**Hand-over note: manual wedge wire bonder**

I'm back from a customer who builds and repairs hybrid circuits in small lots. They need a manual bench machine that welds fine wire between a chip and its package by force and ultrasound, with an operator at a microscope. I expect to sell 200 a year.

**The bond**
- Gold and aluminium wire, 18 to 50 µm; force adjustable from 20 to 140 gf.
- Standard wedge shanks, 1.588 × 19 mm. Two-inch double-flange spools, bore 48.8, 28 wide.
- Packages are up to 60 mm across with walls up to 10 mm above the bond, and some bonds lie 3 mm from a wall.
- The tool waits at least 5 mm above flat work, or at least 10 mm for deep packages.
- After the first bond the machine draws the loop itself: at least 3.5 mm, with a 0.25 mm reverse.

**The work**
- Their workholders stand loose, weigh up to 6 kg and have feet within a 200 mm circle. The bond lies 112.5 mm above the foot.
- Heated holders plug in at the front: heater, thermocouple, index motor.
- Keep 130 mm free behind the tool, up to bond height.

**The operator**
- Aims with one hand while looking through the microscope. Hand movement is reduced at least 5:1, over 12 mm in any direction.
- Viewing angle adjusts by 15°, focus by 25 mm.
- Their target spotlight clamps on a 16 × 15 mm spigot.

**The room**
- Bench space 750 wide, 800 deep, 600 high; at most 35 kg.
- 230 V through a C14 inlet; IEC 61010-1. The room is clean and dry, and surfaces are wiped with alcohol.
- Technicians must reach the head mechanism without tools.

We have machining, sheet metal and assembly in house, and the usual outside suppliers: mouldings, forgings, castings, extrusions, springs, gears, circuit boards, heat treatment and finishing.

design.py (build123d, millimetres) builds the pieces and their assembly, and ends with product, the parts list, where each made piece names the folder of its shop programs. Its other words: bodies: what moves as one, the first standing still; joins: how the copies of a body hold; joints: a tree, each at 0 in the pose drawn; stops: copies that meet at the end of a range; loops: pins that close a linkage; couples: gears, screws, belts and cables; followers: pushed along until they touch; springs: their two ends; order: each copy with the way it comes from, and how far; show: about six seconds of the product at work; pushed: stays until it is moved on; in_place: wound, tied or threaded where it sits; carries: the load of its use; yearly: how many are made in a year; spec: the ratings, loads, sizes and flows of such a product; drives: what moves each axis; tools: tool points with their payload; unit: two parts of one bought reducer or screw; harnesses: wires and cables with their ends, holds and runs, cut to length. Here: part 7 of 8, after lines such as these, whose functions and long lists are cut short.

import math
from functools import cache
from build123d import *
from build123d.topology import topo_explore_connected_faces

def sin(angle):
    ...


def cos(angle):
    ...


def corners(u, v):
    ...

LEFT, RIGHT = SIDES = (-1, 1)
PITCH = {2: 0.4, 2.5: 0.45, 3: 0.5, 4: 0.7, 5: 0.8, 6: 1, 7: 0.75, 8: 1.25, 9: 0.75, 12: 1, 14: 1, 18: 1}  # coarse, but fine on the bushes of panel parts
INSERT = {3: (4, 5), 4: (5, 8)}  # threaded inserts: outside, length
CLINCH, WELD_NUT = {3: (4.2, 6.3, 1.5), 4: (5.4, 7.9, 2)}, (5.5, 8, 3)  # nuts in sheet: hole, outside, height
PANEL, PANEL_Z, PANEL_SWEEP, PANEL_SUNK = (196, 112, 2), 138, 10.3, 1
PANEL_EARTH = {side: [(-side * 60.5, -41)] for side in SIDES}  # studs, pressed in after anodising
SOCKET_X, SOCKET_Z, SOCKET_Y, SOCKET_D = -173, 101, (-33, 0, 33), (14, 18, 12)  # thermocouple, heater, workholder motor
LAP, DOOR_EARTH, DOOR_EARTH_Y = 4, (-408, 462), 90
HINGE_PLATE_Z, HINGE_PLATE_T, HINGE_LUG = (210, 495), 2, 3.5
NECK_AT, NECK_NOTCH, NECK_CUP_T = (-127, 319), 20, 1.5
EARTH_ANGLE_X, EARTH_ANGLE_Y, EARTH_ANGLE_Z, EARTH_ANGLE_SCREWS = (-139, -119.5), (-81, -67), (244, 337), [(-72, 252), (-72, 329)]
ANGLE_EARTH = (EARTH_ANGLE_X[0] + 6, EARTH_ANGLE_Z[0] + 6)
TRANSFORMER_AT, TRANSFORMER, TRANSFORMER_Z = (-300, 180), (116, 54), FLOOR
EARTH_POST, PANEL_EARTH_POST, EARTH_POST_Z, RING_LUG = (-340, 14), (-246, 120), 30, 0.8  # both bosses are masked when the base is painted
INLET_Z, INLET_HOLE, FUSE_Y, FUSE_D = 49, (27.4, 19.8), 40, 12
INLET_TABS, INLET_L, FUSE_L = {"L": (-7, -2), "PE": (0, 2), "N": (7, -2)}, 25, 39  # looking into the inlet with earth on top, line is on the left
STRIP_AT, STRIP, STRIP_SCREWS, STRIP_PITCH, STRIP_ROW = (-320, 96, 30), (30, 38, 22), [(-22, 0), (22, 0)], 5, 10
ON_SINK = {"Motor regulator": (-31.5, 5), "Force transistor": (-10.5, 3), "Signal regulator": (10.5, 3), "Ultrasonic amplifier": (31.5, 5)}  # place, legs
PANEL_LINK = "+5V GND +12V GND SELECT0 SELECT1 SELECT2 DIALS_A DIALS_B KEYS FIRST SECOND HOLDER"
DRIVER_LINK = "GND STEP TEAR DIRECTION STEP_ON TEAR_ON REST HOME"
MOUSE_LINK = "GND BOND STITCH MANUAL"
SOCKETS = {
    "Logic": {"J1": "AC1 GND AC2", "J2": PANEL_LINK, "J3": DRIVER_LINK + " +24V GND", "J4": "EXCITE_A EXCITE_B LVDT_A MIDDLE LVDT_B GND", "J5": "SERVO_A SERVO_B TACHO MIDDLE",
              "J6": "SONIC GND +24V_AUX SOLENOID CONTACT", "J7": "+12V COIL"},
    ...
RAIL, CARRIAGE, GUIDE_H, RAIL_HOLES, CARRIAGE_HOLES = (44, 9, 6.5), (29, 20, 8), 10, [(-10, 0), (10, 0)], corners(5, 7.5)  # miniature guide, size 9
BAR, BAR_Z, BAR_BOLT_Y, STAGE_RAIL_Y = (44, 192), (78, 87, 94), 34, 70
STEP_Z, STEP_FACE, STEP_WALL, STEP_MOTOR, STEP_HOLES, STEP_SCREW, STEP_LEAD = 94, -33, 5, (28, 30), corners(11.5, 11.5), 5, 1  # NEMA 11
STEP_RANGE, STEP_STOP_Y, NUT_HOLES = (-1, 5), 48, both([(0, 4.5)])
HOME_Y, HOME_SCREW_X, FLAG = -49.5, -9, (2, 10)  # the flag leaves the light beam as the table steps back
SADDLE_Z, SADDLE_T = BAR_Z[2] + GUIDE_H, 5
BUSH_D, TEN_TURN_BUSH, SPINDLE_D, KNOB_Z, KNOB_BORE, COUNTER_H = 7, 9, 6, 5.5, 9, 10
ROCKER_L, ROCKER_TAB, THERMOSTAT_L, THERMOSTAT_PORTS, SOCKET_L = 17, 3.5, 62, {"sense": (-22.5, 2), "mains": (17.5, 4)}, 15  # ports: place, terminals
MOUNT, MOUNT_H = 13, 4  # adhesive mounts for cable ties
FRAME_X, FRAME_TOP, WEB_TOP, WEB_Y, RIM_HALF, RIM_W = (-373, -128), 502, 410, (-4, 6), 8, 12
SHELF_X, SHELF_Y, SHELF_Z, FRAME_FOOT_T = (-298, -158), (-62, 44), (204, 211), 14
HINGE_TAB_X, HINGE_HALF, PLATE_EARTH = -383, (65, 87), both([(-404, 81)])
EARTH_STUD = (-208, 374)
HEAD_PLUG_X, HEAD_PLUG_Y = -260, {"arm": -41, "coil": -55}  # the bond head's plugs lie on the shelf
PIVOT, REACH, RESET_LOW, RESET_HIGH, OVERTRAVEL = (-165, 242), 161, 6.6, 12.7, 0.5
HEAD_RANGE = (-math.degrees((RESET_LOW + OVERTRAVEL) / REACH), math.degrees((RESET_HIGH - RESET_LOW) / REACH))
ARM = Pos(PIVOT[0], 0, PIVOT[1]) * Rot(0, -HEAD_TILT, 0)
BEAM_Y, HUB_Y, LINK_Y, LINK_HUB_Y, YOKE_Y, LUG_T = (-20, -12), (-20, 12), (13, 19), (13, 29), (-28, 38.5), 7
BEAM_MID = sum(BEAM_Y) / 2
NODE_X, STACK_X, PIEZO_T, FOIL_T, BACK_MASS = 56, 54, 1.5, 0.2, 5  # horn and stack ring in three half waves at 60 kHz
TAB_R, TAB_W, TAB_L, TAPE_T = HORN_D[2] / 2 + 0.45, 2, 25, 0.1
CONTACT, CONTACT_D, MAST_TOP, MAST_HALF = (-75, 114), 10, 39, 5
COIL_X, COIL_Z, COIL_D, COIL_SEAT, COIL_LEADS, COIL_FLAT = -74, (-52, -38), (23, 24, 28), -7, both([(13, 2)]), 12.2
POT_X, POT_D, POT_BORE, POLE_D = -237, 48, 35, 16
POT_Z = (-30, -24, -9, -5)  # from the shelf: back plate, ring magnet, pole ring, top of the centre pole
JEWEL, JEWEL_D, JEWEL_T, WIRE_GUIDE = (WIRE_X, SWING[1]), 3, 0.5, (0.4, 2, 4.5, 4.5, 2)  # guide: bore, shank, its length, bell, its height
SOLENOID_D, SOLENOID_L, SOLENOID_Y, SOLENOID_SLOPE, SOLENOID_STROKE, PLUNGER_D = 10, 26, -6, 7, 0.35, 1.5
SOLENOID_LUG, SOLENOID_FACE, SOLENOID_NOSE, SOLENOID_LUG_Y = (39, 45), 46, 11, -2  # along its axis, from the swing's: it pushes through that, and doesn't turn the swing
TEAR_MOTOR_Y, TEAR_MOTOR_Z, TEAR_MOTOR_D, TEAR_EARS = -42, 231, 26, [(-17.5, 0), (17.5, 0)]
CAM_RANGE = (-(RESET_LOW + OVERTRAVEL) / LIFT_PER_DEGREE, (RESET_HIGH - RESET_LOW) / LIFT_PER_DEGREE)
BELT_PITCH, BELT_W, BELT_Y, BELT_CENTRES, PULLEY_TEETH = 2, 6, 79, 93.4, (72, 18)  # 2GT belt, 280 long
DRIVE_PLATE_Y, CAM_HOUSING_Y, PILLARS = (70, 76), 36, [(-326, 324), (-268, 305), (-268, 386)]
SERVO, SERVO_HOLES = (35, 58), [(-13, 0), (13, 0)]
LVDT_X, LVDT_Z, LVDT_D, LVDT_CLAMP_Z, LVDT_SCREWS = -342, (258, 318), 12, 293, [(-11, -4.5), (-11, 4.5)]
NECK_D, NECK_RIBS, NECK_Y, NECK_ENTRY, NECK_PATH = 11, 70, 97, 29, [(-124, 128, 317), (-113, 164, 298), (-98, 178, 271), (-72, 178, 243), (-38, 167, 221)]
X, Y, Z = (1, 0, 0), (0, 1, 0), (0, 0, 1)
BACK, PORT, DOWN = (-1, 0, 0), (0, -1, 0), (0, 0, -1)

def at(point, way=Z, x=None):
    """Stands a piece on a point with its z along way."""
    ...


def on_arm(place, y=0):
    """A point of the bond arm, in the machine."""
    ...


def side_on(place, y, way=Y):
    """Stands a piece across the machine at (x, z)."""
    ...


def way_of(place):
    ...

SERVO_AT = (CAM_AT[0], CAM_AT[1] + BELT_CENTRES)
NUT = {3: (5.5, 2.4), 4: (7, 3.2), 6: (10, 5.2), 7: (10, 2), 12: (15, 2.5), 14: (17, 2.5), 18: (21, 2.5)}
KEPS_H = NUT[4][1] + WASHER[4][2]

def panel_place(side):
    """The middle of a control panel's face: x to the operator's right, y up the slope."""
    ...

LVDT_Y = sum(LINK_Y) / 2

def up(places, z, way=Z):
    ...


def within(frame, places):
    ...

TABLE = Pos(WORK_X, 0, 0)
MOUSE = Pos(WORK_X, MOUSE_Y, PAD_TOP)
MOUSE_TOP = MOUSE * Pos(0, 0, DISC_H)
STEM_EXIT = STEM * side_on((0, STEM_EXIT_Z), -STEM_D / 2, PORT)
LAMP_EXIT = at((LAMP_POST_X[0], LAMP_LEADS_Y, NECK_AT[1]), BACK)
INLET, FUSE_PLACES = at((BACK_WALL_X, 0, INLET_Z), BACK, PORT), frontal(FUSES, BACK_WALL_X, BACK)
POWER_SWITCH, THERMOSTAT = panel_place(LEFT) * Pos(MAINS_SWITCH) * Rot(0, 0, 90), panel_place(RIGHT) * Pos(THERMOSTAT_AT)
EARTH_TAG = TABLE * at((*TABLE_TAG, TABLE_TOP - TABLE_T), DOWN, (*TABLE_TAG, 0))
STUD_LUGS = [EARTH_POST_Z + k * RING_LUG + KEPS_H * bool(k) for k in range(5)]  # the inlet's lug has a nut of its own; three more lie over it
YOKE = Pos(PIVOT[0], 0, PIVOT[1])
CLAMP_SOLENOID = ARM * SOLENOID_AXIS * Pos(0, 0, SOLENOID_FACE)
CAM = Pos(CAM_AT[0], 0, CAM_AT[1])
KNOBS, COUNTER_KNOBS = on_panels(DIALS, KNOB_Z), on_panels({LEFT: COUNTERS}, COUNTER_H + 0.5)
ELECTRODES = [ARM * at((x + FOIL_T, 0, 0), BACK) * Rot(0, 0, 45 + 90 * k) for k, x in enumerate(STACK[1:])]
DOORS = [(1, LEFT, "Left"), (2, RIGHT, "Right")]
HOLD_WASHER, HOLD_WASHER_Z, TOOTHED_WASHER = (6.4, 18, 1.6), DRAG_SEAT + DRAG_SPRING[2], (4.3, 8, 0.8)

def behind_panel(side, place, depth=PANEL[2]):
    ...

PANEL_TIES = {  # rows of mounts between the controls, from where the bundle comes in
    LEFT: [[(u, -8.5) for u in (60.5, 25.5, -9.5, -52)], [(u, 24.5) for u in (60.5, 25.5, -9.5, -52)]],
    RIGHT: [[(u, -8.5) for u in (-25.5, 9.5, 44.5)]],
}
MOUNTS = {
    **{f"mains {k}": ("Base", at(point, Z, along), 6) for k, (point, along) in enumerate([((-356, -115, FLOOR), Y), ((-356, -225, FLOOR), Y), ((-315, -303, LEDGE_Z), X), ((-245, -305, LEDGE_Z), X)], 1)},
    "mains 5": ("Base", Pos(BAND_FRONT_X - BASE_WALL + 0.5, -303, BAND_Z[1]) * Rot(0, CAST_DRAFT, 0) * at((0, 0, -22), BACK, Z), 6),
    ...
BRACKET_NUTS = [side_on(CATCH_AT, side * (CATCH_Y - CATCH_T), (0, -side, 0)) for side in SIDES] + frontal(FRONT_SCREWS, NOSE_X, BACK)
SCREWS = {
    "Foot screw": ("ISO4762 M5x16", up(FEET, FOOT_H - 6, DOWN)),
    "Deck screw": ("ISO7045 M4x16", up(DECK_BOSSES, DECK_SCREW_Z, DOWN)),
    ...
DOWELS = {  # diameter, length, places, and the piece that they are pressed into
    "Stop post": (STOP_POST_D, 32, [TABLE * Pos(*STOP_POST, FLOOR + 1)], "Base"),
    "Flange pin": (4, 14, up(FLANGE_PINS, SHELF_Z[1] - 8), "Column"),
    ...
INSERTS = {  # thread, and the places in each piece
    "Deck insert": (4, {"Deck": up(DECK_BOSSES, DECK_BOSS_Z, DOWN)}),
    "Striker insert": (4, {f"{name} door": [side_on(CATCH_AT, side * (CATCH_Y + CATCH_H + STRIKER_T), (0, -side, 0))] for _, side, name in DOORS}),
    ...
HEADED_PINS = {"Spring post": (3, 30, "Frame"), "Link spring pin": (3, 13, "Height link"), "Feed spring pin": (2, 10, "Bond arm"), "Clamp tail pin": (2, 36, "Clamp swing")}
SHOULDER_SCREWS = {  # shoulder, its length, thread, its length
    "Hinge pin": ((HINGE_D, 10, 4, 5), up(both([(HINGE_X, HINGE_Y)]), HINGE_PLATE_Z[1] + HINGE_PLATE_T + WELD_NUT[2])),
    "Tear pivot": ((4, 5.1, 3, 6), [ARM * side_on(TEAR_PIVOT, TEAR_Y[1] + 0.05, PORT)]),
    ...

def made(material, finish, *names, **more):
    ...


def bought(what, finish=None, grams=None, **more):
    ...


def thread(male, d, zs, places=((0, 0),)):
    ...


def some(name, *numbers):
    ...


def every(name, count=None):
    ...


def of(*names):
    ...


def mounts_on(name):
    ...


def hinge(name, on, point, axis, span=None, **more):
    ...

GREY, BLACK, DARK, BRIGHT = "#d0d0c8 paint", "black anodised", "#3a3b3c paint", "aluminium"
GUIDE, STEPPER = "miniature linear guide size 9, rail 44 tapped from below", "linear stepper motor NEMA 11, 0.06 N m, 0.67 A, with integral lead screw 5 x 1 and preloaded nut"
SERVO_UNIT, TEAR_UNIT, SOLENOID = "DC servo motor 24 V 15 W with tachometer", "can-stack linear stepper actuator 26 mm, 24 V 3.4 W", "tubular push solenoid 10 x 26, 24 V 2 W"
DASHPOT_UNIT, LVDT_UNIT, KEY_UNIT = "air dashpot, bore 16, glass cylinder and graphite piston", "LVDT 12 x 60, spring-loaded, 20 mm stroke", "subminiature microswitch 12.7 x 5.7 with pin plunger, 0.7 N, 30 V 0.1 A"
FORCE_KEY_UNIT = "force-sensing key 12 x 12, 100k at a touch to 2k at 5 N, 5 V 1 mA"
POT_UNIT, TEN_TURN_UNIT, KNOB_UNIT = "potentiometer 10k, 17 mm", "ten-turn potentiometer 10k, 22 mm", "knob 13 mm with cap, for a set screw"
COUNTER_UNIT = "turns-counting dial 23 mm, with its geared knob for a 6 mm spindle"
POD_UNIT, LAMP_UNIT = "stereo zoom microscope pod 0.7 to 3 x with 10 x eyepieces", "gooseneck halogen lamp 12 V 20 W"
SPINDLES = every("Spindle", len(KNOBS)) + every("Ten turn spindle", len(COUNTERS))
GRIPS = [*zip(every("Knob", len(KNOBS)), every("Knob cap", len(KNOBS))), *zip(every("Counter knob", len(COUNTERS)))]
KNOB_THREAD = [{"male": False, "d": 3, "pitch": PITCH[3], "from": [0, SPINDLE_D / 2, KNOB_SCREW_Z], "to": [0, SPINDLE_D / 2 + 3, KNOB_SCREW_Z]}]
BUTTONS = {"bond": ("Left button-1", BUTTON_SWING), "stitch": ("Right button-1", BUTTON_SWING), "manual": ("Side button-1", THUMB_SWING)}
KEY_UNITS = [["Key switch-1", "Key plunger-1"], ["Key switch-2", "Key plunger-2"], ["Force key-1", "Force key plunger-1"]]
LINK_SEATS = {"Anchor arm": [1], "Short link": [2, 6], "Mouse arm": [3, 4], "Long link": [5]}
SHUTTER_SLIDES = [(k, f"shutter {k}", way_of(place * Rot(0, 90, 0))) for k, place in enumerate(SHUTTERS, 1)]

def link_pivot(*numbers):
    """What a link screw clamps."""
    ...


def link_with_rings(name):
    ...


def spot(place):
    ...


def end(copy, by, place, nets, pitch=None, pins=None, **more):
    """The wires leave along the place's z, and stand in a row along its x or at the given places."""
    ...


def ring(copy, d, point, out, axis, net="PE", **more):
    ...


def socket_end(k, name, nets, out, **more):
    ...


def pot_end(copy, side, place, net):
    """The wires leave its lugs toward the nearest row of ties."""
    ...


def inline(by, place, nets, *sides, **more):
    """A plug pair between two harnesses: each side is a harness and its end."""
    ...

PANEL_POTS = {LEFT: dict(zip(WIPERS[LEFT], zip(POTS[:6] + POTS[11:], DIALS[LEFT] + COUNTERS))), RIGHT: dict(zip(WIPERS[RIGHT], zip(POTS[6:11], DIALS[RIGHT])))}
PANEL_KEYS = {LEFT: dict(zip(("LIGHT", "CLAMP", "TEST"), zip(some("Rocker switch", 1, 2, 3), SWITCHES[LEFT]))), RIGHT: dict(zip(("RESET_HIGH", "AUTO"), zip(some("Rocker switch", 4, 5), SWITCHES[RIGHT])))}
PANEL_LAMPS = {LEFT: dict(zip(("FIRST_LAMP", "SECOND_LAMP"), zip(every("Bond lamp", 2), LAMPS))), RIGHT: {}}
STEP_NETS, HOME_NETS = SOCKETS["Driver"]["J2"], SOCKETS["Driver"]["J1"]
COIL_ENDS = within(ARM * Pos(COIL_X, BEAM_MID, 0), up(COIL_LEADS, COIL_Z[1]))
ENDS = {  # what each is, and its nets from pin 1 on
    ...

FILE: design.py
    **{f"inlet {net}": end("Mains inlet-1", "spade 4.8", INLET * at((*tab, 7 - INLET_L), DOWN, Y), net) for net, tab in INLET_TABS.items()},
    **{f"fuse {k}": end(f"Fuse holder-{k}", "spade 4.8", FUSE_PLACES[k - 1] * at((0, 0, 7 - FUSE_L), DOWN), nets, 7) for k, nets in ((1, "L_FUSED L"), (2, "L_HEATER L_ON"))},
    "switch": end("Mains switch-1", "spade 4.8", POWER_SWITCH * at((0, 0, 5 - ROCKER_L), DOWN), "L_FUSED N L_ON N_ON", pins=within(POWER_SWITCH, up(corners(ROCKER_TAB, ROCKER_TAB), 5 - ROCKER_L))),
    "strip in": end("Terminal strip-1", "spring", Pos(STRIP_AT) * Pos(0, -STRIP_ROW, STRIP[2]), "L_ON L_ON - - N_ON N_ON", STRIP_PITCH),
    "strip out": end("Terminal strip-1", "spring", Pos(STRIP_AT) * Pos(0, STRIP_ROW, STRIP[2]), "L_ON SERIES SERIES N_ON", STRIP_PITCH),
    **{name: end("Transformer-1", "lead", Pos(*TRANSFORMER_AT, TRANSFORMER_Z + TRANSFORMER[1] - 2) * Rot(0, 0, angle) * Pos(0, -46, 0), nets, 3)
       for name, angle, nets in (("primary", -35, "L_ON SERIES SERIES N_ON"), ("secondary", 5, SOCKETS["Logic"]["J1"]), ("lamp winding", 165, SOCKETS["Interface"]["J7"]))},
    **{f"controller {port}": end("Temperature controller-1", by, THERMOSTAT * at((THERMOSTAT_PORTS[port][0], 0, -THERMOSTAT_L), DOWN), nets, STRIP_PITCH)
       for port, by, nets in (("sense", "screw", "TC+ TC-"), ("mains", "ferrule", "L_HEATER N_ON HEAT_N HEAT_L"))},
    "thermocouple": socket_end(0, "Thermocouple", "TC+ TC-", Z),
    "heater": socket_end(1, "Heater", "PE HEAT_L HEAT_N", DOWN, after="@console"),
    "holder": socket_end(2, "Motor", SOCKETS["Interface"]["J6"], Z),
    **{f"stud {name}": ring("Earth stud-1", 4, (*EARTH_POST, z), (cos(angle), sin(angle), 0), Z) for z, (name, angle) in zip(STUD_LUGS, (("inlet", 270), ("table", 50), ("heater", 120), ("head", 330)))},
    **{f"{name.lower()} earth": end(f"Panel earth stud-{k}", "ring M4", panel_place(side) * at((*PANEL_EARTH[side][0], -PANEL[2]), (-side, 0, 0), DOWN), "PE") for k, side, name in DOORS},
    "base earth": ring("Panel earth screw-1", 4, (*PANEL_EARTH_POST, EARTH_POST_Z + TOOTHED_WASHER[2]), X, Z),
    **{net: pot_end(copy, side, place, net) for side in SIDES for net, (copy, place) in PANEL_POTS[side].items()},
    **{net: end(copy, "solder", panel_place(side) * at((*place, 1 - ROCKER_L), Y if place[1] < 0 else PORT), f"GND {net}", 2 * ROCKER_TAB) for side in SIDES for net, (copy, place) in PANEL_KEYS[side].items()},
    **{net: end(copy, "solder", behind_panel(LEFT, place, 7), f"GND {net}", 2.5) for net, (copy, place) in PANEL_LAMPS[LEFT].items()},
    **inline("JST SM 4", at((-72, 200, 30), PORT), MOUSE_LINK, ("Mouse", "mouse plug"), ("Mouse lead", "mouse socket"), fitted_in_place=True),
    "step motor": end("Step motor-1", "lead", TABLE * at((STEP_FACE - 24, -STEP_MOTOR[0] / 2, STEP_Z), PORT), STEP_NETS, 1.2),
    "home sensor": end("Home sensor-1", "solder", TABLE * at((HOME_SCREW_X - 5, HOME_Y, BAR_Z[2] + 1.3), BACK), HOME_NETS, 1.2),
    "table tag": end("Earth tag-1", "flag", EARTH_TAG * at((9.5, 0, 4.5), BACK), "PE"),
    **inline("Micro-Fit 2x4", at((-245, 98, 36), X), f"{STEP_NETS} {HOME_NETS} -", ("Table", "table plug"), ("Head", "table socket")),
    **inline("JST SM 2", at((-158, 55, 378), DOWN), "LAMP LAMP_RETURN", ("Lamp", "lamp plug"), ("Head", "lamp socket"), fitted_in_place=True),
    "lamp": end("Gooseneck-1", "lead", side_on(NECK_AT, NECK_Y - 9, PORT) * Rot(0, 0, 90), "LAMP LAMP_RETURN", 1.1),
    "servo": end("Servo motor-1", "lead", at((SERVO_AT[0] - SERVO[0] / 2 + 3, DRIVE_PLATE_Y[0] - SERVO[1] + 7, SERVO_AT[1]), BACK), SOCKETS["Logic"]["J5"], 2),
    "height sensor": end("Height sensor-1", "lead", at((LVDT_X, LVDT_Y + 4, LVDT_Z[1])), SOCKETS["Logic"]["J4"], 0.8),
    "frame earth": ring("Earth screw-1", 4, (EARTH_STUD[0], WEB_Y[1] - 1, EARTH_STUD[1]), X, Y),
    "cover earth": ring("Earth screw-1", 4, (EARTH_STUD[0], WEB_Y[0], EARTH_STUD[1]), BACK, PORT),

    "angle earth": ring("Angle earth screw-1", 3, (ANGLE_EARTH[0], EARTH_ANGLE_Y[0], ANGLE_EARTH[1]), BACK, PORT),
    "tear motor": end("Tear motor-1", "lead", at((PIVOT[0], TEAR_MOTOR_Y - TEAR_MOTOR_D / 2, TEAR_MOTOR_Z - 10), PORT), SOCKETS["Driver"]["J5"], 1.2),
    "contact": ring("Terminal screw-1", 3, on_arm(CONTACT, LINK_Y[0] - 43), BACK, PORT, "CONTACT"),
    **{f"coil {k}": end("Force coil-1", "lead", lead, net) for k, (lead, net) in enumerate(zip(COIL_ENDS, ("+12V", "COIL")), 1)},
    **{f"electrode {k + 1}": end(f"Electrode-{k + 1}", "solder", place * Pos(TAB_R + FOIL_T / 2, 0, TAB_L), "GND" if k % 2 else "SONIC") for k, place in enumerate(ELECTRODES)},
    "solenoid": end("Clamp solenoid-1", "lead", CLAMP_SOLENOID * at((SOLENOID_D / 2, 0, SOLENOID_L - 3), X), "+24V_AUX SOLENOID", 1),
    **inline("JST SM 4", at((HEAD_PLUG_X, HEAD_PLUG_Y["arm"], SHELF_Z[1] + 5), X), "SONIC GND +24V_AUX SOLENOID", ("Bond arm", "arm plug"), ("Bond head lead", "arm socket"), after="Pot screw-2"),
    **inline("JST SM 2", at((HEAD_PLUG_X, HEAD_PLUG_Y["coil"], SHELF_Z[1] + 5), X), SOCKETS["Logic"]["J7"], ("Force coil", "coil plug"), ("Bond head lead", "coil socket"), after="Pot screw-2"),
    **{f"{name.lower()} door": ring(f"Door earth screw-{k}", 3, (DOOR_EARTH[0], side * DOOR_EARTH_Y, DOOR_EARTH[1]), (cos(30), 0, -sin(30)), (0, -side, 0)) for k, side, name in DOORS},
    **{f"{name.lower()} hinge": ring(f"Plate earth screw-{k}", 3, (*PLATE_EARTH[k - 1], HINGE_PLATE_Z[1] + HINGE_PLATE_T), (-cos(30), side * sin(30), 0), Z) for k, side, name in DOORS},
}


def hold(place, **more):
    """The bundle passes along the place's z. Without more it is a loose breakout."""
    return {"at": spot(place), "along": way_of(place), **more}


TIED_LATER = {f"shelf {name}": {"after": "Pot screw-2"} for name in ("arm", "coil", "middle")}
HOLDS = {
    **{name: hold(place * at((0, 0, MOUNT_H + d / 2), X), tie=f"Tie mount-{k}", **TIED_LATER.get(name, {})) for k, (name, (_, place, d)) in enumerate(MOUNTS.items(), 1)},
    **{name: hold(Plane(point, z_dir=along).location) for name, point, along in (
        ("mains left", (-332, -60, 50), (1, 1, 0)), ("mains right", (-320, 60, 72), Y), ("mains front", (-262, 115, 120), Z),
        ("logic fork", (-305, -72, 95), (0, 1, 1)), ("driver fork", (-350, -33, 402), X), ("console left", (-205, -112, 142), Y), ("console right", (-215, 125, 105), Y),
        ("tear top", (-238, -36, 400), Z), ("tear foot", (-180, -68, 218), X))},
    "stem": hold(STEM_EXIT, by="Stem grommet-1"),
    "lamp exit": hold(LAMP_EXIT, by="Lamp grommet-1"),
    "coil stem": hold(ARM * Pos(COIL_X + 4.4, BEAM_MID, COIL_Z[1] + 15), tie="Coil former-1"),
    **{name: hold(ARM * at(point, X), tie="Bond arm-1") for name, point in (("hub", (-16, BEAM_MID, 10.2)), ("beam 1", (25, BEAM_MID, 13.8)), ("beam 2", (82, BEAM_MID, 17.2)))},
}


def pin(name, net):
    return f"{name}.{ENDS[name][1].split().index(net) + 1}"


def wires(size, amps, colours, *ends):
    """Each net:colour goes from end to end in turn."""
    return [[net, pin(a, net), pin(b, net), f"{size} {colour}", amps] for net, colour in (pair.split(":") for pair in colours.split()) for a, b in zip(ends, ends[1:])]


def cable(kind, d, amps, colours, a, b):
    return {"kind": kind, "d": d, "from": a, "to": b, "cores": [[net, p.split(".")[1], q.split(".")[1], colour.strip(), amps] for net, p, q, colour, _ in wires("", amps, colours, a, b)]}


def coded(nets):
    """Red and black are kept for the supply."""
    colours = "brown orange yellow green blue violet grey white".split()
    return " ".join(net + ":" + {"+5V": "red", "GND": "black"}.get(net, colours[k % len(colours)]) for k, net in enumerate(nets))


def covered(cover, *via, **more):
    return {"via": list(via), "cover": cover, **more}


def harness(name, after, runs, *conductors):
    stations = [station for run in runs for station in (run["via"] if isinstance(run, dict) else run) if isinstance(station, str)]
    return {"name": name, "after": after, "ends": {k: ENDS[k][0] for k in stations if k in ENDS}, "holds": {k: HOLDS[k] for k in stations if k not in ENDS}, "runs": runs,
            "wires": [wire for some_wires in conductors if isinstance(some_wires, list) for wire in some_wires], "cables": [one for one in conductors if isinstance(one, dict)]}


def panel_runs(side, name):
    """Along each row of ties, and from the nearest tie to each control."""
    ties = {f"{name} {i}{k}": place for i, row in enumerate(PANEL_TIES[side], 1) for k, place in enumerate(row, 1)}
    rows = [[a, math.dist(ties[a], ties[b]) + 0.5, b] for a, b in zip(ties, list(ties)[1:]) if ties[a][1] == ties[b][1]]
    controls = {**PANEL_POTS[side], **PANEL_KEYS[side], **PANEL_LAMPS[side]}
    return rows + [[min(ties, key=lambda tie: math.dist(ties[tie], (u - 2 * side, v - 2))), 42 if copy.startswith(("Ten", "Bond")) else 36, net] for net, (copy, (u, v)) in controls.items()]


def panel_wires(side, dials, keys):
    """The dials' supply and the keys' ground are looped from one to the next."""
    pots, others = sorted(PANEL_POTS[side], key=lambda net: side * PANEL_POTS[side][net][1][0]), [*PANEL_KEYS[side], *PANEL_LAMPS[side]]
    signals = [wire for plug, nets in ((dials, pots), (keys, others)) for net, pair in zip(nets, coded(nets).split()) for wire in wires(SIGNAL, 0.04, pair, plug, net)]
    return signals + wires(SIGNAL, 0.01, "+5V:red GND:black", dials, *pots) + wires(SIGNAL, 0.06, "GND:black", pots[0] if keys == dials else keys, *others)


# Mains, 220 to 240 V (100 to 120 V with the primaries side by side), 250 VA at most: inlet, first fuse, two-pole switch and terminal strip, and from
# there to the transformer, and by the second fuse to the temperature controller and the heater socket, 0.6 A (Mains, Primary, Thermocouple).
# Spades on mains are fully insulated, and its solder joints sleeved.
# Earth: from the inlet to the base's stud, and on to heater socket, table and frame; from the base to both panels; from the frame to the front cover and the doors.
# 18-0-18 V 2 A (Logic supply): the logic board makes 24 V 1.4 A of it, and of that 15 V 0.06 A, 12 V 0.8 A and 5 V 0.2 A.
# 12 V 1.7 A (Lamp supply): by a fuse and a relay on the interface board to the lamp (Head, Lamp).
# Logic board: Z servo 24 V 0.8 A with its tachometer, and height sensor (Head); transducer 10 V 60 kHz 2.5 W, force coil 12 V 0.5 A,
# clamp solenoid 24 V 0.08 A, and the contact pin, which closes to the transducer's ground through the arm (Bond head lead; Bond arm and Force coil plug into it).
# Between bonds 0.25 A in the force coil holds the arm on the contact pin.
# Driver board, 24 V 0.6 A (Head): step motor 0.67 A a phase and home sensor (Head, Table); tear motor 0.07 A a phase (Tear motor).
# Interface board, 5 and 12 V (Board link): dials, keys, bond lamps and motor socket 0.3 A (Left panel, Right panel); mouse board (Mouse, Mouse lead).
# The side key's resistance is read like a dial, and lowers the head in proportion to the finger's force.
MAINS, SIGNAL, FINE, EARTH = "0.75 mm2", "AWG26", "AWG28 silicone", "PE:green-yellow"
HARNESSES = [
    harness("Inlet earth", "Inlet screw-2", [["inlet PE", 48, (-336, -12, 44), "stud inlet"]], wires("1 mm2", 0, EARTH, "inlet PE", "stud inlet")),
    harness("Primary", "Strip screw-2", [["primary", 60, "strip out"]],
            [[net, f"primary.{k}", f"strip out.{k}", f"{MAINS} {colour}", 0.5] for k, (net, colour) in enumerate(zip(ENDS["primary"][1].split(), ("brown", "violet", "grey", "blue")), 1)]),
    harness("Mains", "Frame bolt-4", [
        ["inlet L", 82, (-326, -10, 58), "fuse 1", 25, "mains left"], ["inlet N", 72, (-330, -22, 42), "mains left"],
        covered("sleeve", "mains left", 75, (-356, -80, 42), "mains 1", 115, "mains 2", 120, (-354, -290, 46), "mains 3", 75, "mains 4", 75, "mains 5", 140, (-200, -300, 140), "switch"),
        covered("sleeve", "mains left", 130, (-320, 0, 66), "mains right", 100, (-285, 85, 95), "mains front", 105, "controller mains"),
        ["fuse 2", 41, "mains right", 36, "strip in"], ["stud heater", 80, (-348, 29, 48), (-338, 30, 68), "mains right"],
        covered("sleeve", "mains front", 125, (-215, 75, 85), "heater lane", 54, "heater")],
        wires(MAINS, 1.1, "L:brown", "inlet L", "fuse 1"), wires(MAINS, 1.1, "L_FUSED:brown", "fuse 1", "switch"), wires(MAINS, 1.1, "N:blue", "inlet N", "switch"),
        wires(MAINS, 1.1, "L_ON:black N_ON:blue", "switch", "strip in"),
        [["L_ON", "strip in.2", pin("fuse 2", "L_ON"), f"{MAINS} black", 0.6], ["N_ON", "strip in.6", pin("controller mains", "N_ON"), f"{MAINS} blue", 0.6]],
        wires(MAINS, 0.6, "L_HEATER:brown", "fuse 2", "controller mains"), wires(MAINS, 0.6, "HEAT_L:brown HEAT_N:blue", "controller mains", "heater"), wires(MAINS, 0, EARTH, "stud heater", "heater")),
    harness("Logic supply", "Frame bolt-4", [covered("twisted", "secondary", 135, (-300, 70, 92), "supply lane", 145, (-325, -70, 88), "Logic J1")], wires("AWG20", 2, "AC1:red GND:black AC2:yellow", "secondary", "Logic J1")),
    harness("Lamp supply", "Strip screw-2", [covered("twisted", "lamp winding", 85, "Interface J7")], wires("AWG20", 1.7, "LAMP_AC:orange LAMP_RETURN:white", "lamp winding", "Interface J7")),
    harness("Board link", "Strip screw-2", [covered("ties", "Logic J2", 120, (-190, -200, 50), "link 1", 140, (-160, -67, 41), "link 2", 130, (-160, 67, 41), "link 3", 120, (-228, 125, 62), "Interface J1")],
            [[net, f"Logic J2.{k}", f"Interface J1.{k}", f"{SIGNAL} {pair.split(':')[1]}", 0.3 if k < 5 else 0.01] for k, (net, pair) in enumerate(zip(PANEL_LINK.split(), coded(PANEL_LINK.split()).split()), 1)]),
    harness("Thermocouple", "@console", [covered("twisted", "thermocouple", 80, "sense 1", 75, "sense 2", 150, (-200, 108, 170), (-250, 130, 162), "controller sense")],  # type K extension wire
            wires("AWG24 PTFE", 0, "TC+:green TC-:white", "thermocouple", "controller sense")),
    harness("Left panel", "@console", [
        *panel_runs(LEFT, "left"), ["console left", 60, "left 11"], ["console left", 60, "left 21"], covered("ties", "console left", 75, "pedestal 1", 115, "pedestal 2", 100, "console right"),
        ["holder", 55, "pedestal 2"], ["console right", 65, "Interface J6"], ["console right", 75, "Interface J3"], ["console right", 100, "Interface J2"]],
        panel_wires(LEFT, "Interface J2", "Interface J3"), wires(SIGNAL, 0.3, "+12V:red HOLDER_MOTOR:blue INDEX:white GND:black", "Interface J6", "holder")),
    harness("Right panel", "@console", [*panel_runs(RIGHT, "right"), covered("ties", "right 11", 130, (-200, 178, 115), "Interface J4")], panel_wires(RIGHT, "Interface J4", "Interface J4")),
    harness("Panel earth", "Panel earth screw-1", [["left earth", 100, (-184, -115, 104), "earth 1", 119, "earth 2", 100, (-184, 115, 106), "right earth", 120, (-195, 115, 88), (-215, 112, 65), "base earth"]],
            wires(MAINS, 0, EARTH, "base earth", "right earth", "left earth")),
    harness("Mouse", "Mouse board screw-2", [["Mouse J1", 44, spot(MOUSE_TOP), spot(MOUSE), "stem"], covered("sleeve", "stem", 130, (-50, 160, 40), "mouse plug")],
            wires(FINE, 0.002, coded(MOUSE_LINK.split()), "Mouse J1", "mouse plug")),
    harness("Mouse lead", "Link screw-1", [covered("sleeve", "mouse socket", 110, (-85, 255, 30), "mouse floor", 85, (-135, 210, 52), "Interface J5")],  # its plug pulls up through the deck's hole
            wires(FINE, 0.002, coded(MOUSE_LINK.split()), "Interface J5", "mouse socket")),
    harness("Table", "Step motor screw-4", [
        ["step motor", 70, (-40, -38, 88), "sledge"], ["home sensor", 88, (-45, -36, 90), (-25, -52, 70), "sledge"], ["table tag", 105, (-45, -50, 95), "sledge"],
        ["sledge", 140, (-100, -30, 45), "table floor", 140, (-135, 80, 55), "table lane", 50, "table plug"], ["table lane", 75, "earth lane", 105, (-305, 62, 46), "stud table"]],
        wires("AWG26 flex", 0.67, "STEP_A1:black STEP_A2:green STEP_B1:red STEP_B2:blue", "step motor", "table plug"),
        wires("AWG26 flex", 0.02, "HOME_LED:red HOME_BEAM:yellow GND:black", "home sensor", "table plug"), wires("0.75 mm2 flex", 0, EARTH, "table tag", "stud table")),
    harness("Head", "Bracket screw-2", [
        ["Logic J3", 50, "logic fork"], ["Logic J4", 46, "logic fork"], ["Logic J5", 53, "logic fork"], ["stud head", 100, (-318, 22, 80), "column low"], ["table socket", 130, (-292, 62, 70), "column low"],
        ["Interface J8", 125, "transformer", 150, (-290, 80, 90), "column low", 63, "column right"],
        covered("spiral", "logic fork", 61, "column middle", 85, "column right", 150, (-335, 34, 215), (-368, 22, 238), "post 1", 105, "post 2"),
        ["post 1", 110, (-362, 14, 342), "height sensor"], ["post 1", 145, (-360, 20, 354), "servo"],
        covered("grey sleeve", "post 2", 85, (-372, -20, 418), "driver fork"), ["driver fork", 27, "Driver J3"], ["driver fork", 65, (-320, -38, 396), "Driver J4"],
        ["post 2", 130, (-357, -27, 452), "Driver J1"], ["post 2", 148, (-385, -25, 445), "Driver J2"],
        ["post 2", 95, (-372, 15, 414), "sill 1", 110, "sill 2", 100, (-180, 45, 405), "lamp socket"], ["sill 2", 75, (-188, 16, 392), "frame earth"]],
        wires(SIGNAL, 0.01, coded(DRIVER_LINK.split()), "Logic J3", "Driver J3"), [["+24V", "Logic J3.9", "Driver J4.1", "AWG22 red", 0.6], ["GND", "Logic J3.10", "Driver J4.2", "AWG22 black", 0.6]],
        cable("6x0.08 screened cable", 3.2, 0.02, coded(SOCKETS["Logic"]["J4"].split()), "Logic J4", "height sensor"),
        wires("AWG22", 0.8, "SERVO_A:red SERVO_B:black", "Logic J5", "servo"), cable("2x0.14 screened cable", 2.8, 0.001, "TACHO:white MIDDLE:brown", "Logic J5", "servo"),
        cable("4x0.14 screened cable", 3.6, 0.67, coded(STEP_NETS.split()), "Driver J2", "table socket"), wires(SIGNAL, 0.02, "HOME_LED:red HOME_BEAM:yellow GND:black", "Driver J1", "table socket"),
        cable("2x0.34 cable", 3.4, 1.7, "LAMP:brown LAMP_RETURN:white", "Interface J8", "lamp socket"), wires(MAINS, 0, EARTH, "stud head", "frame earth")),
    harness("Lamp", "Gooseneck-1", [["lamp", 23, "lamp exit", 48, "bracket", 21, "lamp plug"]], wires("AWG24 PTFE", 1.7, "LAMP:white LAMP_RETURN:white", "lamp", "lamp plug")),
    harness("Bond arm", "Clamp solenoid-1", [  # soldered and tested on the bench, before the arm goes into its yoke
        ["arm plug", 11.5, "shelf arm", 55, "shelf middle", 70, (-208, -2, 240), "hub", 44, on_arm((2, 13.5), BEAM_MID), "beam 1", 58, "beam 2", 32, "solenoid"],
        *[["hub", length, on_arm((-2, 15), -9), f"electrode {k}"] for k, length in enumerate((56, 59, 52, 48), 1)]],
        wires(FINE, 0.25, "SONIC:white", "arm plug", "electrode 1", "electrode 3"), wires(FINE, 0.25, "GND:black", "arm plug", "electrode 4", "electrode 2"),
        wires(FINE, 0.08, "+24V_AUX:red SOLENOID:black", "arm plug", "solenoid")),
    harness("Force coil", "Force coil-1", [  # its leads are wound in with the coil
        ["coil plug", 11.5, "shelf coil", 78, (-214, -38, 223), (-222, -19, 226), "coil stem"],
        *[["coil stem", 22, *[spot(lead * Pos(0, 0, z)) for z in (8, 5)], f"coil {k}"] for k, lead in enumerate(COIL_ENDS, 1)]],
        wires(FINE, 0.5, "+12V:white", "coil plug", "coil 1"), wires(FINE, 0.5, "COIL:white", "coil plug", "coil 2")),
    harness("Bond head lead", "Lifter stud-1", [
        ["Logic J6", 140, (-285, -72, 125), "column left"], ["Logic J7", 135, (-288, -72, 120), "column left"], covered("white sleeve", "column left", 64, (-305, -48, 214), "shelf clip"),
        ["shelf clip", 21, "arm socket"], ["shelf clip", 22, "coil socket"], ["shelf clip", 175, (-268, -49, 235), (-255, -51, 300), (-272, -38, 340), "contact"]],
        wires(FINE, 0.25, "SONIC:white GND:black", "Logic J6", "arm socket"), wires(FINE, 0.08, "+24V_AUX:red SOLENOID:black", "Logic J6", "arm socket"),
        wires(FINE, 0.5, "+12V:white COIL:white", "Logic J7", "coil socket"), wires("AWG26 silicone", 0.002, "CONTACT:blue", "Logic J6", "contact")),
    harness("Tear motor", "Earth screw-1", [
        ["Driver J5", 50, "tear top"], ["cover earth", 85, (-226, -14, 390), (-222, -26, 416), "tear top"], covered("sleeve", "tear top", 198, (-224, -33, 345), (-224, -34, 295), (-226, -40, 240), (-223, -43, 222), "shelf front", dressed=True),
        covered("white sleeve", "shelf front", 32, "tear foot"),
        ["tear foot", 22, "tear motor"], ["tear foot", 55, "angle earth"]],
        wires(SIGNAL, 0.07, "TEAR_A1:pink TEAR_A2:blue TEAR_B1:green TEAR_B2:red", "Driver J5", "tear motor"), wires("0.5 mm2", 0, EARTH, "cover earth", "angle earth")),
    *[harness(f"{name} door earth", "Hinge pin-2", [[f"{name.lower()} hinge", 180, (-422, side * 82, 430), (-395, side * 70, 410), f"{name.lower()} door"]], wires("0.5 mm2 flex", 0, EARTH, f"{name.lower()} hinge", f"{name.lower()} door")) for _, side, name in DOORS],
]

product = {
    "name": "Manual wedge wire bonder",
    "yearly": 200,
    "pieces": {
        **made("aluminium A356", GREY, "Base"),
        **made("aluminium A356", DARK, "Frame", "Column", "Manipulator"),
        **made("aluminium A356", "black paint", "Ring arm", "Bond arm"),
        **made("cast polyurethane", GREY, "Deck", "Rear cover", "Bezel", "Front cover", "Mouse disc", "Mouse shell", "Left button", "Right button"),
        **made("cast polyurethane", GREY, "Left door", "Right door", inside="#85847a paint"),
        **made("cast polyurethane", "black plastic", "Side button"),
        **made("ABS", "#232428 plastic", "Mouse pad", "Shutter guide"),
        **made("aluminium 5052-H32", BLACK, "Left panel", "Right panel"),
        **made("aluminium 5052-H32", DARK, "Board hanger"),
        **made("FR4", "green plastic", "Logic board", "Interface board", "Driver board", "Mouse board"),
        **made("aluminium 6063-T6", BLACK, "Heat sink"),
        **made("mild steel S235", "#77777d phosphated steel", "Table"),
        **made("tool steel O1", "steel", "Raceway", "Height cam"),
        **made("mild steel S235", "zinc steel", "Guide packer", "Anchor arm", "Mouse arm", "Short link", "Long link"),
        **made("steel DC01", "zinc steel", "Lower hinge plate", "Upper hinge plate", "Catch bracket", "Earth angle", "Cover stay"),
        **made("free-cutting steel 11SMnPb30", "zinc steel", "Striker", "Magnet pot", "Pole piece"),
        **made("stainless steel 303", "stainless steel", "Mouse stem", "Pivot shaft", "Pivot shim", "Arm spacer", "Link spacer", "Cam shaft", "Left rod", "Right rod", "Cross pin", "Focus shaft", "Pinion", "Back mass", "Clamp wheel",
               "Link shim", "Spool axle"),
        **made("stainless steel 17-4PH", "stainless steel", "Horn", "Horn sleeve"),
        **made("stainless steel 420", "blackened steel", "Moving jaw"),
        **made("aluminium 7075-T6", BLACK, "Clamp swing"),
        **made("aluminium 6061-T6", BLACK, "Stage bar", "Saddle", "Yoke", "Dashpot bracket", "Tear lever", "Tool lifter", "Clamp lifter", "Long spacer", "Short spacer", "Height link", "Drive plate", "Sensor clamp", "Spool base"),
        **made("aluminium 6061-T6", BRIGHT, "Spool bar", "Spool spacer", "Cam housing", "Pillar", "Lamp post", "Focus cap", "Coil former"),
        **made("aluminium 6061-T6", GREY, "Top post", "Neck cup"),
        **made("aluminium 6061-T6", "#48494a paint", "Focus body"),
        **made("brass C360", "nickel", "Focus slide", "Contact pin", "Fixed jaw", "Jaw nut"),
        **made("brass C360", "black nickel", "Contact screw"),
        **made("brass C360", "brass", "Gib", "Rack", "Focus bush", "Tilt cotter"),
        **made("brass C360", "black paint", "Counterweight"),
        **made("acetal (POM)", "black plastic", "Contact bush", "Head stop", "Spool hub"),
        **made("PTFE", "white plastic", "Drag pad", "Brake pad"),
        **made("ABS", "black plastic", "Focus knob"),
        **made("acetal (POM)", "#d8572a plastic", "Spool nut"),
        **made("beryllium copper", "copper", "Electrode"),
        **made("copper winding", "copper", "Force coil"),
        **made("spring steel", "steel", "Link spring", "Feed spring", "Jaw spring", "Drag spring", "Brake spring"),
        **made("spring steel", "blackened steel", "Pod clip", "Cross leaf", "Shutter"),
        **{name: bought(size) for name, (size, _) in SCREWS.items()},
        **{name: bought(f"INSERT M{d}x{INSERT[d][1]}") for name, (d, _) in INSERTS.items()},
        **{name: bought(f"headed grooved pin {d} x {length}", "stainless steel") for name, (d, length, _) in HEADED_PINS.items()},
        **{name: bought(f"ISO2338 {d}x{length}") for name, (d, length, *_) in DOWELS.items()},
        **{name: bought(f"shoulder screw {d} x {int(length)} M{m}", "stainless steel", threads=thread(True, m, (0, -reach))) for name, ((d, length, m, reach), _) in SHOULDER_SCREWS.items()},
        **{f"{name} {ring} ring": bought(f"BEARING {number}") for name, number in (("Pivot", 686), ("Clamp", 684), ("Follower", 624), ("Cam", 626), ("Link", 684), ("Spool", 684)) for ring in ("inner", "outer")},
        "Front top screw": bought(SCREWS["Front top screw"][0], "blackened steel"),
        "Foot": bought("rubber foot 34 x 18 with steel washer", "black rubber", 18),
        "Transformer": bought("toroidal safety isolating transformer 230 V (2 x 115 V) to 2 x 18 V and 12 V, 225 VA, with thermal fuse and clamp disc", "black plastic", 2300),
        "Motor regulator": bought("step-down regulator LM2576T-12, TO-220", "black plastic", 2),
        "Force transistor": bought("Darlington transistor TIP122, TO-220", "black plastic", 2),
        "Signal regulator": bought("voltage regulator L7815, TO-220", "black plastic", 2),
        "Ultrasonic amplifier": bought("power amplifier LM1875T, TO-220", "black plastic", 2),
        "Thermal pad": bought("insulating thermal pad 13 x 18", "grey rubber", 0.1, material="silicone"),
        "Tab bush": bought("insulating bush for TO-220, M3", "white plastic", 0.1),
        "Mains inlet": bought("appliance inlet C14, 250 V 10 A", "black plastic", 14),
        "Fuse holder": bought("panel fuse holder with fuse 5 x 20, 250 V T2.5 A", "black plastic", 8, threads=thread(True, FUSE_D, (0, -10))),
        **{f"{name} nut": bought(f"panel nut M{d} x 1", "nickel", threads=thread(False, d, (0, NUT[d][1]))) for name, d in zip(("Fuse", "Left socket", "Middle socket", "Right socket"), (FUSE_D, *SOCKET_D))},
        "Terminal strip": bought("spring terminal strip with flanges, 3 poles of 4 wires, 800 V 24 A", "grey plastic", 25),
        "Tie mount": bought("adhesive cable tie mount 13 x 13", "white plastic", 0.4),
        "Panel stud": bought("STUD M3x10"),
        "Panel nut": bought("ISO4032 M3"),
        "Bracket nut": bought("CLINCH M4"),
        "Plate earth nut": bought("CLINCH M3"),
        "Hinge nut": bought("round weld nut M4 with pilot", "zinc steel", 1, material="steel DC01", threads=thread(False, 4, (WELD_NUT[2], -0.9))),
        "Panel earth stud": bought("STUD M4x10"),
        "Stay nut": bought("ISO4032 M3"),
        "Angle earth nut": bought("ISO4032 M3"),
        "Potentiometer": bought(POT_UNIT, "zinc steel", 8, threads=thread(True, BUSH_D, (-PANEL[2], 5))),
        "Spindle": bought(POT_UNIT, "steel", 4),
        "Ten turn potentiometer": bought(TEN_TURN_UNIT, "blue plastic", 16, threads=thread(True, TEN_TURN_BUSH, (-PANEL[2], 5))),
        "Ten turn spindle": bought(TEN_TURN_UNIT, "steel", 6),
        "Bush nut": bought("panel nut M7 x 0.75", "nickel", 1, threads=thread(False, BUSH_D, (0, NUT[BUSH_D][1]))),
        "Turns counter": bought(COUNTER_UNIT, "chrome", 9, threads=thread(False, TEN_TURN_BUSH, (0, 6))),
        "Counter knob": bought(COUNTER_UNIT, "black plastic", 1.5, threads=KNOB_THREAD),
        "Knob": bought(KNOB_UNIT, "black plastic", 3, threads=KNOB_THREAD),
        "Knob cap": bought(KNOB_UNIT, "chrome", 1),
        "Rocker switch": bought("snap-in rocker switch 19 x 13 with paddle, gold contacts, 30 V 0.1 A", "black plastic", 4),
        "Mains switch": bought("lit two-pole snap-in mains rocker switch 19 x 13, 250 V 6 A", "#d0201c plastic", 5),
        "Bond lamp": bought("LED 5", "green plastic"),
        "Temperature controller": bought("panel temperature controller 76 x 34, 230 V, thermocouple input, 8 A output", "black plastic", 160),
        "Thermocouple socket": bought("thermocouple panel socket", "black plastic", 6, threads=thread(True, SOCKET_D[0], (0, 4 - SOCKET_L))),
        "Heater socket": bought("round panel socket, 3 poles, 250 V 3 A", "black plastic", 12, threads=thread(True, SOCKET_D[1], (0, 4 - SOCKET_L))),
        "Motor socket": bought("round panel socket, 4 poles, 30 V 1 A", "black plastic", 7, threads=thread(True, SOCKET_D[2], (0, 4 - SOCKET_L))),
        "Ball unit": bought("ball transfer unit 15.9 x 13", "steel", 15),
        "Guide rail": bought(GUIDE, "steel", 16, threads=thread(False, 4, (0, RAIL[2]), RAIL_HOLES)),
        "Guide carriage": bought(GUIDE, "steel", 17, threads=thread(False, 3, (GUIDE_H, GUIDE_H - 4), CARRIAGE_HOLES)),
        "Step motor": bought(STEPPER, "black paint", 105, threads=thread(False, 2.5, (0, -4), STEP_HOLES)),
        "Lead screw": bought(STEPPER, "stainless steel", 14),
        "Lead nut": bought(STEPPER, "brass", 22, threads=thread(False, 3, (SADDLE_Z - STEP_Z, SADDLE_Z - STEP_Z - 5), NUT_HOLES)),
        "Earth tag": bought("angled weld tab 4.8", "nickel", 1, material="steel DC01"),
        "Home sensor": bought("slotted photo-interrupter, gap 3.4, 5 V 20 mA", "black plastic", 1),
        **{name: bought("grooved pin ISO 8740 2 x 10", "steel") for name in ("Home flag", "Mouse stop pin")},
        "Hold down stud": bought("ROD M6x60"),
        "Stud nut": bought("ISO4032 M6"),
        "Hold down washer": bought("large washer ISO 7093, 6.4 x 18 x 1.6", "zinc steel", 2.8),
        "Hold down nut": bought("ISO7040 M6"),
        "Toothed washer": bought("serrated lock washer DIN 6798 A 4.3", "zinc steel", 0.2),
        "Earth stud": bought("ROD M4x25"),
        "Earth nut": bought("lock nut M4 with captive toothed washer (Keps)", "zinc steel", 1, threads=thread(False, 4, (0, KEPS_H))),
        "Stem grommet": bought("rubber cable sleeve 2 x 4.5 x 5", "black rubber", 0.1, material="rubber"),
        "Lamp grommet": bought("rubber cable sleeve 2 x 5 x 5", "black rubber", 0.1, material="rubber"),
        "Key switch": bought(KEY_UNIT, "black plastic", 1),
        "Key plunger": bought(KEY_UNIT, "white plastic", 0.02),
        "Force key": bought(FORCE_KEY_UNIT, "black plastic", 1),
        "Force key plunger": bought(FORCE_KEY_UNIT, "white plastic", 0.2),
        "Catch magnet": bought("ferrite pot magnet 29 x 7 with bore, 40 N", "zinc steel", 26),
        "Earth washer": bought("ISO7089 M4"),
        "Standoff": bought("STANDOFF M3x8"),
        "Piezo disc": bought(f"piezo ring PZT-8, 12 x 5 x {PIEZO_T}", "#c9c2a8 plastic", 1.1),
        "Tab tape": bought("polyimide adhesive tape 0.1", "#b9770e plastic", 0.02),
        "Wedge": bought("carbide bonding wedge 1.588 x 19", "steel"),
        "Contact nut": bought("ISO4032 M4"),
        "Weight nut": bought("ISO4032 M4"),
        "Pivot disc spring": bought("ball bearing disc spring 9.8 x 6.2 x 0.2, 0.4 free, 23 N at 0.25", "blackened steel", 0.07, material="spring steel", flexible=True),
        "Force magnet": bought(f"NdFeB N45 ring magnet {POT_D} x {POT_BORE} x {POT_Z[2] - POT_Z[1]}, magnetised along its axis", "nickel", 95),
        "Bolt sleeve": bought("PTFE sleeving 4 x 0.5", "white plastic", 0.2),
        "Spool O-ring": bought("ORING 46x1.5"),
        "Wire spool": bought("2 inch double-flange spool of bonding wire", BRIGHT, 12, material="aluminium"),
        "Wire guide": bought("polished ceramic eyelet with bell mouth, 2 x 0.4 x 6.5", "white plastic", 0.15),
        "Dashpot": bought(DASHPOT_UNIT, "black plastic", 8, threads=thread(True, 6, (0, 9))),
        "Dashpot cylinder": bought(DASHPOT_UNIT, "clear", 8),
        "Dashpot piston": bought(DASHPOT_UNIT, "steel", 5),
        "Dashpot strap": bought(DASHPOT_UNIT, "steel", 0.2),
        "Jewel": bought(f"sapphire disc {JEWEL_D} x 0.5", "clear", 0.03),
        "Jaw stud": bought("ROD M2x20"),
        "Clamp solenoid": bought(SOLENOID, "nickel", 12, threads=thread(True, 4, (0, -SOLENOID_NOSE))),
        "Solenoid nut": bought("ISO4032 M4"),
        "Solenoid plunger": bought(SOLENOID, "steel", 1),
        "Tear motor": bought(TEAR_UNIT, "zinc steel", 33),
        "Tear rod": bought(TEAR_UNIT, "steel", 1.2),
        "Servo motor": bought(SERVO_UNIT, "black paint", 235, threads=thread(False, 3, (0, -5), SERVO_HOLES)),
        "Servo shaft": bought(SERVO_UNIT, "steel", 5),
        "Cam pulley": bought(f"timing pulley 2GT, {PULLEY_TEETH[0]} teeth, bore 6", BRIGHT, 44, threads=[{"male": False, "d": 3, "pitch": PITCH[3], "from": [0, -9, 14], "to": [0, -3, 14]}]),
        "Motor pulley": bought(f"timing pulley 2GT, {PULLEY_TEETH[1]} teeth, bore 4", BRIGHT, 5, threads=[{"male": False, "d": 3, "pitch": PITCH[3], "from": [0, -6.5, 14], "to": [0, -2, 14]}]),
        "Belt": bought("timing belt 2GT, 280 x 6", "black rubber", 3, material="rubber"),
        "Height sensor": bought(LVDT_UNIT, "stainless steel", 28),
        "Sensor core": bought(LVDT_UNIT, "steel", 4),
        "Gooseneck": bought(LAMP_UNIT, "black plastic", 110, threads=[{"male": True, "d": 8, "pitch": PITCH[8], "from": [0, 0, 0], "to": [0, -9, 0]}]),
        "Lamp shade": bought(LAMP_UNIT, "#d6d3c4 paint", 70),
        "Lamp reflector": bought(LAMP_UNIT, BRIGHT, 40),
        "Lamp glass": bought(LAMP_UNIT, "clear", 8),
        "Front washer": bought("ISO7089 M6", "blackened steel"),
        "Rod washer": bought("ISO7089 M8"),
        "Lifter washer": bought("ISO7089 M8"),
        "Lifter shim": bought("shim ring DIN 988 8 x 14 x 1", "steel", 0.8),
        "Lifter disc spring": bought("disc spring 18 x 8.2 x 0.8, 1.3 free, 650 N at 1", "blackened steel", 1.3, material="spring steel", flexible=True),
        "Focus wave washer": bought("wave spring washer 15 x 21, 100 N at 0.8", "steel", material="spring steel", flexible=True),
        "Pod cover": bought(POD_UNIT, "white paint", 650),
        "Pod nose": bought(POD_UNIT, "black paint", 550),
        "Prism housing": bought(POD_UNIT, "white paint", 70),
        "Eye tube": bought(POD_UNIT, BRIGHT, 35),
        "Dioptre ring": bought(POD_UNIT, BRIGHT, 35),
        "Eyepiece": bought(POD_UNIT, "black plastic", 45),
        "Zoom knob": bought(POD_UNIT, "black plastic", 20),
        "Zoom cap": bought(POD_UNIT, BRIGHT, 1),
    },
    "bodies": {
        "frame": ["Base-1"],
        "table x": [*some("Guide carriage", 1, 2), *of("Cross leaf", "Guide packer", "Lower carriage screw", "Upper carriage screw")],

        "table y": [*some("Guide rail", 2, 3, 4), *every("Raceway", 3), *some("Link inner ring", 5, 6), *mounts_on("Manipulator"), *of("Manipulator", "Upper rail screw", "Take off pin", "Step motor", "Step motor screw", "Stage bar", "Stage rail screw", "Stage bar screw", "Step stop pin", "Home sensor", "Home screw")],
        "stepback": [*some("Guide carriage", 3, 4), *of("Saddle", "Saddle screw", "Lead nut", "Table", "Table screw", "Earth tag", "Home flag")],
        "step screw": ["Lead screw-1"],
        "anchor arm": [*link_with_rings("Anchor arm"), *link_pivot(2, 3)],
        "mouse arm": [*link_with_rings("Mouse arm"), "Mouse stop pin-1"],
        "short link": link_with_rings("Short link"),
        "long link": [*link_with_rings("Long link"), *link_pivot(4)],
        "mouse": [*[key for key, _ in KEY_UNITS], *every("Mouse insert", 4), *of("Mouse stem", "Stem grommet", "Mouse disc", "Mouse shell", "Mouse screw", "Mouse board", "Mouse board screw", "Button pin")],
        **{name: [f"Shutter-{k}"] for k, name, _ in SHUTTER_SLIDES},
        **{f"{name} button": [copy] for name, (copy, _) in BUTTONS.items()},
        **{f"{name} key": [plunger] for name, (_, plunger) in zip(BUTTONS, KEY_UNITS)},
        **{f"{name.lower()} door": [f"{name} door-1", *[f"{piece}-{k}" for piece in ("Striker", "Striker screw", "Striker insert", "Door insert", "Door earth screw")]] for k, _, name in DOORS},
        "z motor": of("Servo shaft", "Motor pulley", "Pulley set screw"),
        "z cam": [*every("Cam inner ring", 2), *of("Height cam", "Cam shaft", "Cam pulley", "Cam set screw")],
        "height link": [*some("Pivot outer ring", 3, 4), *of("Height link", "Link spacer", "Contact bush", "Contact pin", "Terminal screw", "Follower inner ring", "Follower screw", "Link spring pin")],
        "cam roller": ["Follower outer ring-1"],
        "sensor core": ["Sensor core-1"],
        "bond head": [*some("Pivot outer ring", 1, 2), *every("Clamp outer ring", 2), *every("Piezo disc", 4), *every("Electrode", 4), *every("Tab tape", 2),
                      *of("Bond arm", "Arm spacer", "Horn", "Horn sleeve", "Bolt sleeve", "Back mass", "Stack bolt", "Sleeve screw", "Wedge", "Tool screw", "Contact screw", "Contact nut", "Counterweight", "Weight screw", "Weight nut", "Clamp solenoid", "Solenoid nut", "Coil former", "Force coil", "Dashpot pin", "Feed spring pin", "Feed spring", "Tear pivot", "Tear guide screw")],
        "dashpot": of("Dashpot piston", "Dashpot strap"),
        "tear": ["Tear rod-1"],
        "tear lever": ["Tear lever-1"],
        "clamp swing": ["Jewel-1", *every("Clamp inner ring", 2), *every("Jaw nut", 2), *of("Clamp swing", "Clamp wheel", "Swing set screw", "Clamp tail pin", "Fixed jaw", "Jaw screw", "Wire guide", "Jaw stud", "Jaw spring")],
        "clamp jaw": ["Moving jaw-1", "Jewel-2", "Jaw pivot-1"],
        "clamp plunger": ["Solenoid plunger-1"],
        "tool lifter": of("Tool lifter", "Tool finger"),
        "clamp lifter": of("Clamp lifter", "Clamp finger", "Lifter stop screw"),
        "spool": [*every("Spool outer ring", 2), *of("Spool hub", "Spool O-ring", "Wire spool")],
        "microscope tilt": of("Focus body", "Tilt screw", "Tilt cotter", "Cotter screw", "Gib", "Gib screw", "Focus stop screw", "Focus bush", "Focus wave washer"),
        "focus knob": of("Focus shaft", "Pinion", "Focus knob", "Focus cap", "Knob set screw", "Knob draw screw"),
        "focus": [*every("Pod clip", 2), *of("Focus slide", "Rack", "Ring arm", "Ring arm screw", "Clip screw", "Pod cover", "Pod nose")],
        "left eye": ["Prism housing-1"],
        "dioptre": ["Dioptre ring-1", "Eyepiece-1"],
        "right eye": ["Prism housing-2", "Eye tube-1", "Eyepiece-2"],
        "zoom": of("Zoom knob", "Zoom cap"),
        **{f"dial {k}": [spindle, *grip, f"Dial set screw-{k}"] for k, (spindle, grip) in enumerate(zip(SPINDLES, GRIPS), 1)},
    },
    "joins": [
        *[[copy, f"{host}-1", "press"] for name, (*_, host) in {**DOWELS, **HEADED_PINS}.items() for copy in every(name)],
        *[[f"{name}-{k}", f"{host}-1", "overmould"] for name, (_, hosts) in INSERTS.items() for k, host in enumerate((host for host in hosts for _ in hosts[host]), 1)],
        *[[copy, host, how] for copies, host, how in (
            (["Deck-1", "Shutter guide-2"], "Shutter guide-1", "glue"), (["Mouse pad-1"], "Shutter guide-2", "glue"), (every("Ball unit", 3), "Base-1", "glue"), (every("Raceway", 3), "Manipulator-1", "glue"),
            (some("Panel stud", 1, 2, 3, 4) + ["Panel earth stud-1"], "Left panel-1", "press"), (some("Panel stud", 5, 6, 7, 8) + ["Panel earth stud-2"], "Right panel-1", "press"),
            (some("Rocker switch", 1, 2, 3) + ["Mains switch-1"], "Left panel-1", "snap"), (some("Rocker switch", 4, 5) + ["Temperature controller-1"], "Right panel-1", "snap"),
            (every("Bond lamp", 2), "Left panel-1", "glue"), (every("Standoff", 4), "Board hanger-1", "press"),
            ([key for key, _ in KEY_UNITS], "Mouse board-1", "solder"), (some("Pivot outer ring", 1, 2) + every("Clamp outer ring", 2), "Bond arm-1", "press"),
            (some("Pivot outer ring", 3, 4) + ["Contact bush-1"], "Height link-1", "press"), (every("Cam outer ring", 2), "Cam housing-1", "press"),
            (every("Cam inner ring", 2), "Cam shaft-1", "glue"), (every("Clamp inner ring", 2), "Clamp wheel-1", "glue"), (every("Bracket nut", len(BRACKET_NUTS)), "Catch bracket-1", "press"),
            (every("Plate earth nut", 2), "Upper hinge plate-1", "press"), (every("Hinge nut", 2), "Upper hinge plate-1", "weld"),
            (every("Spool outer ring", 2), "Spool hub-1", "press"), *[(some("Link outer ring", *seats), f"{name}-1", "press") for name, seats in LINK_SEATS.items()],
            (of("Magnet pot", "Pole piece"), "Force magnet-1", "glue")) for copy in copies],
        *[[f"Tie mount-{k}", f"{host}-1", "glue"] for k, (host, *_) in enumerate(MOUNTS.values(), 1)],
        *[[knob, cap, "glue"] for knob, cap in GRIPS[:len(KNOBS)]],
        *[[copy, "Logic board-1", "solder"] for copy in of(*ON_SINK)],
        ["Earth tag-1", "Table-1", "weld"], ["Home flag-1", "Saddle-1", "press"], ["Mouse stop pin-1", "Mouse arm-1", "press"],
        ["Mouse stem-1", "Mouse disc-1", "overmould"], ["Stem grommet-1", "Mouse stem-1", "glue"], ["Lamp grommet-1", "Lamp post-1", "glue"], ["Horn sleeve-1", "Horn-1", "weld"], ["Horn sleeve-1", "Bond arm-1", "clamp"], ["Force coil-1", "Coil former-1", "glue"],
        *[[f"Tab tape-{k}", f"Electrode-{2 * k - 1}", "glue"] for k in (1, 2)],
        ["Jewel-1", "Fixed jaw-1", "glue"], ["Wire guide-1", "Fixed jaw-1", "glue"], ["Jewel-2", "Moving jaw-1", "glue"], ["Contact pin-1", "Contact bush-1", "press"],
        ["Dashpot cylinder-1", "Dashpot-1", "glue"], ["Dashpot strap-1", "Dashpot piston-1", "solder"], ["Wire spool-1", "Spool O-ring-1", "press"], ["Focus bush-1", "Focus body-1", "press"], ["Pinion-1", "Focus shaft-1", "press"], ["Focus cap-1", "Focus knob-1", "glue"], ["Rack-1", "Focus slide-1", "solder"],
    ],
    "joints": [
        hinge("z cam", "frame", CAM.position, PORT, CAM_RANGE),
        hinge("z motor", "frame", (SERVO_AT[0], 0, SERVO_AT[1]), PORT),
        hinge("height link", "frame", YOKE.position, PORT, HEAD_RANGE),
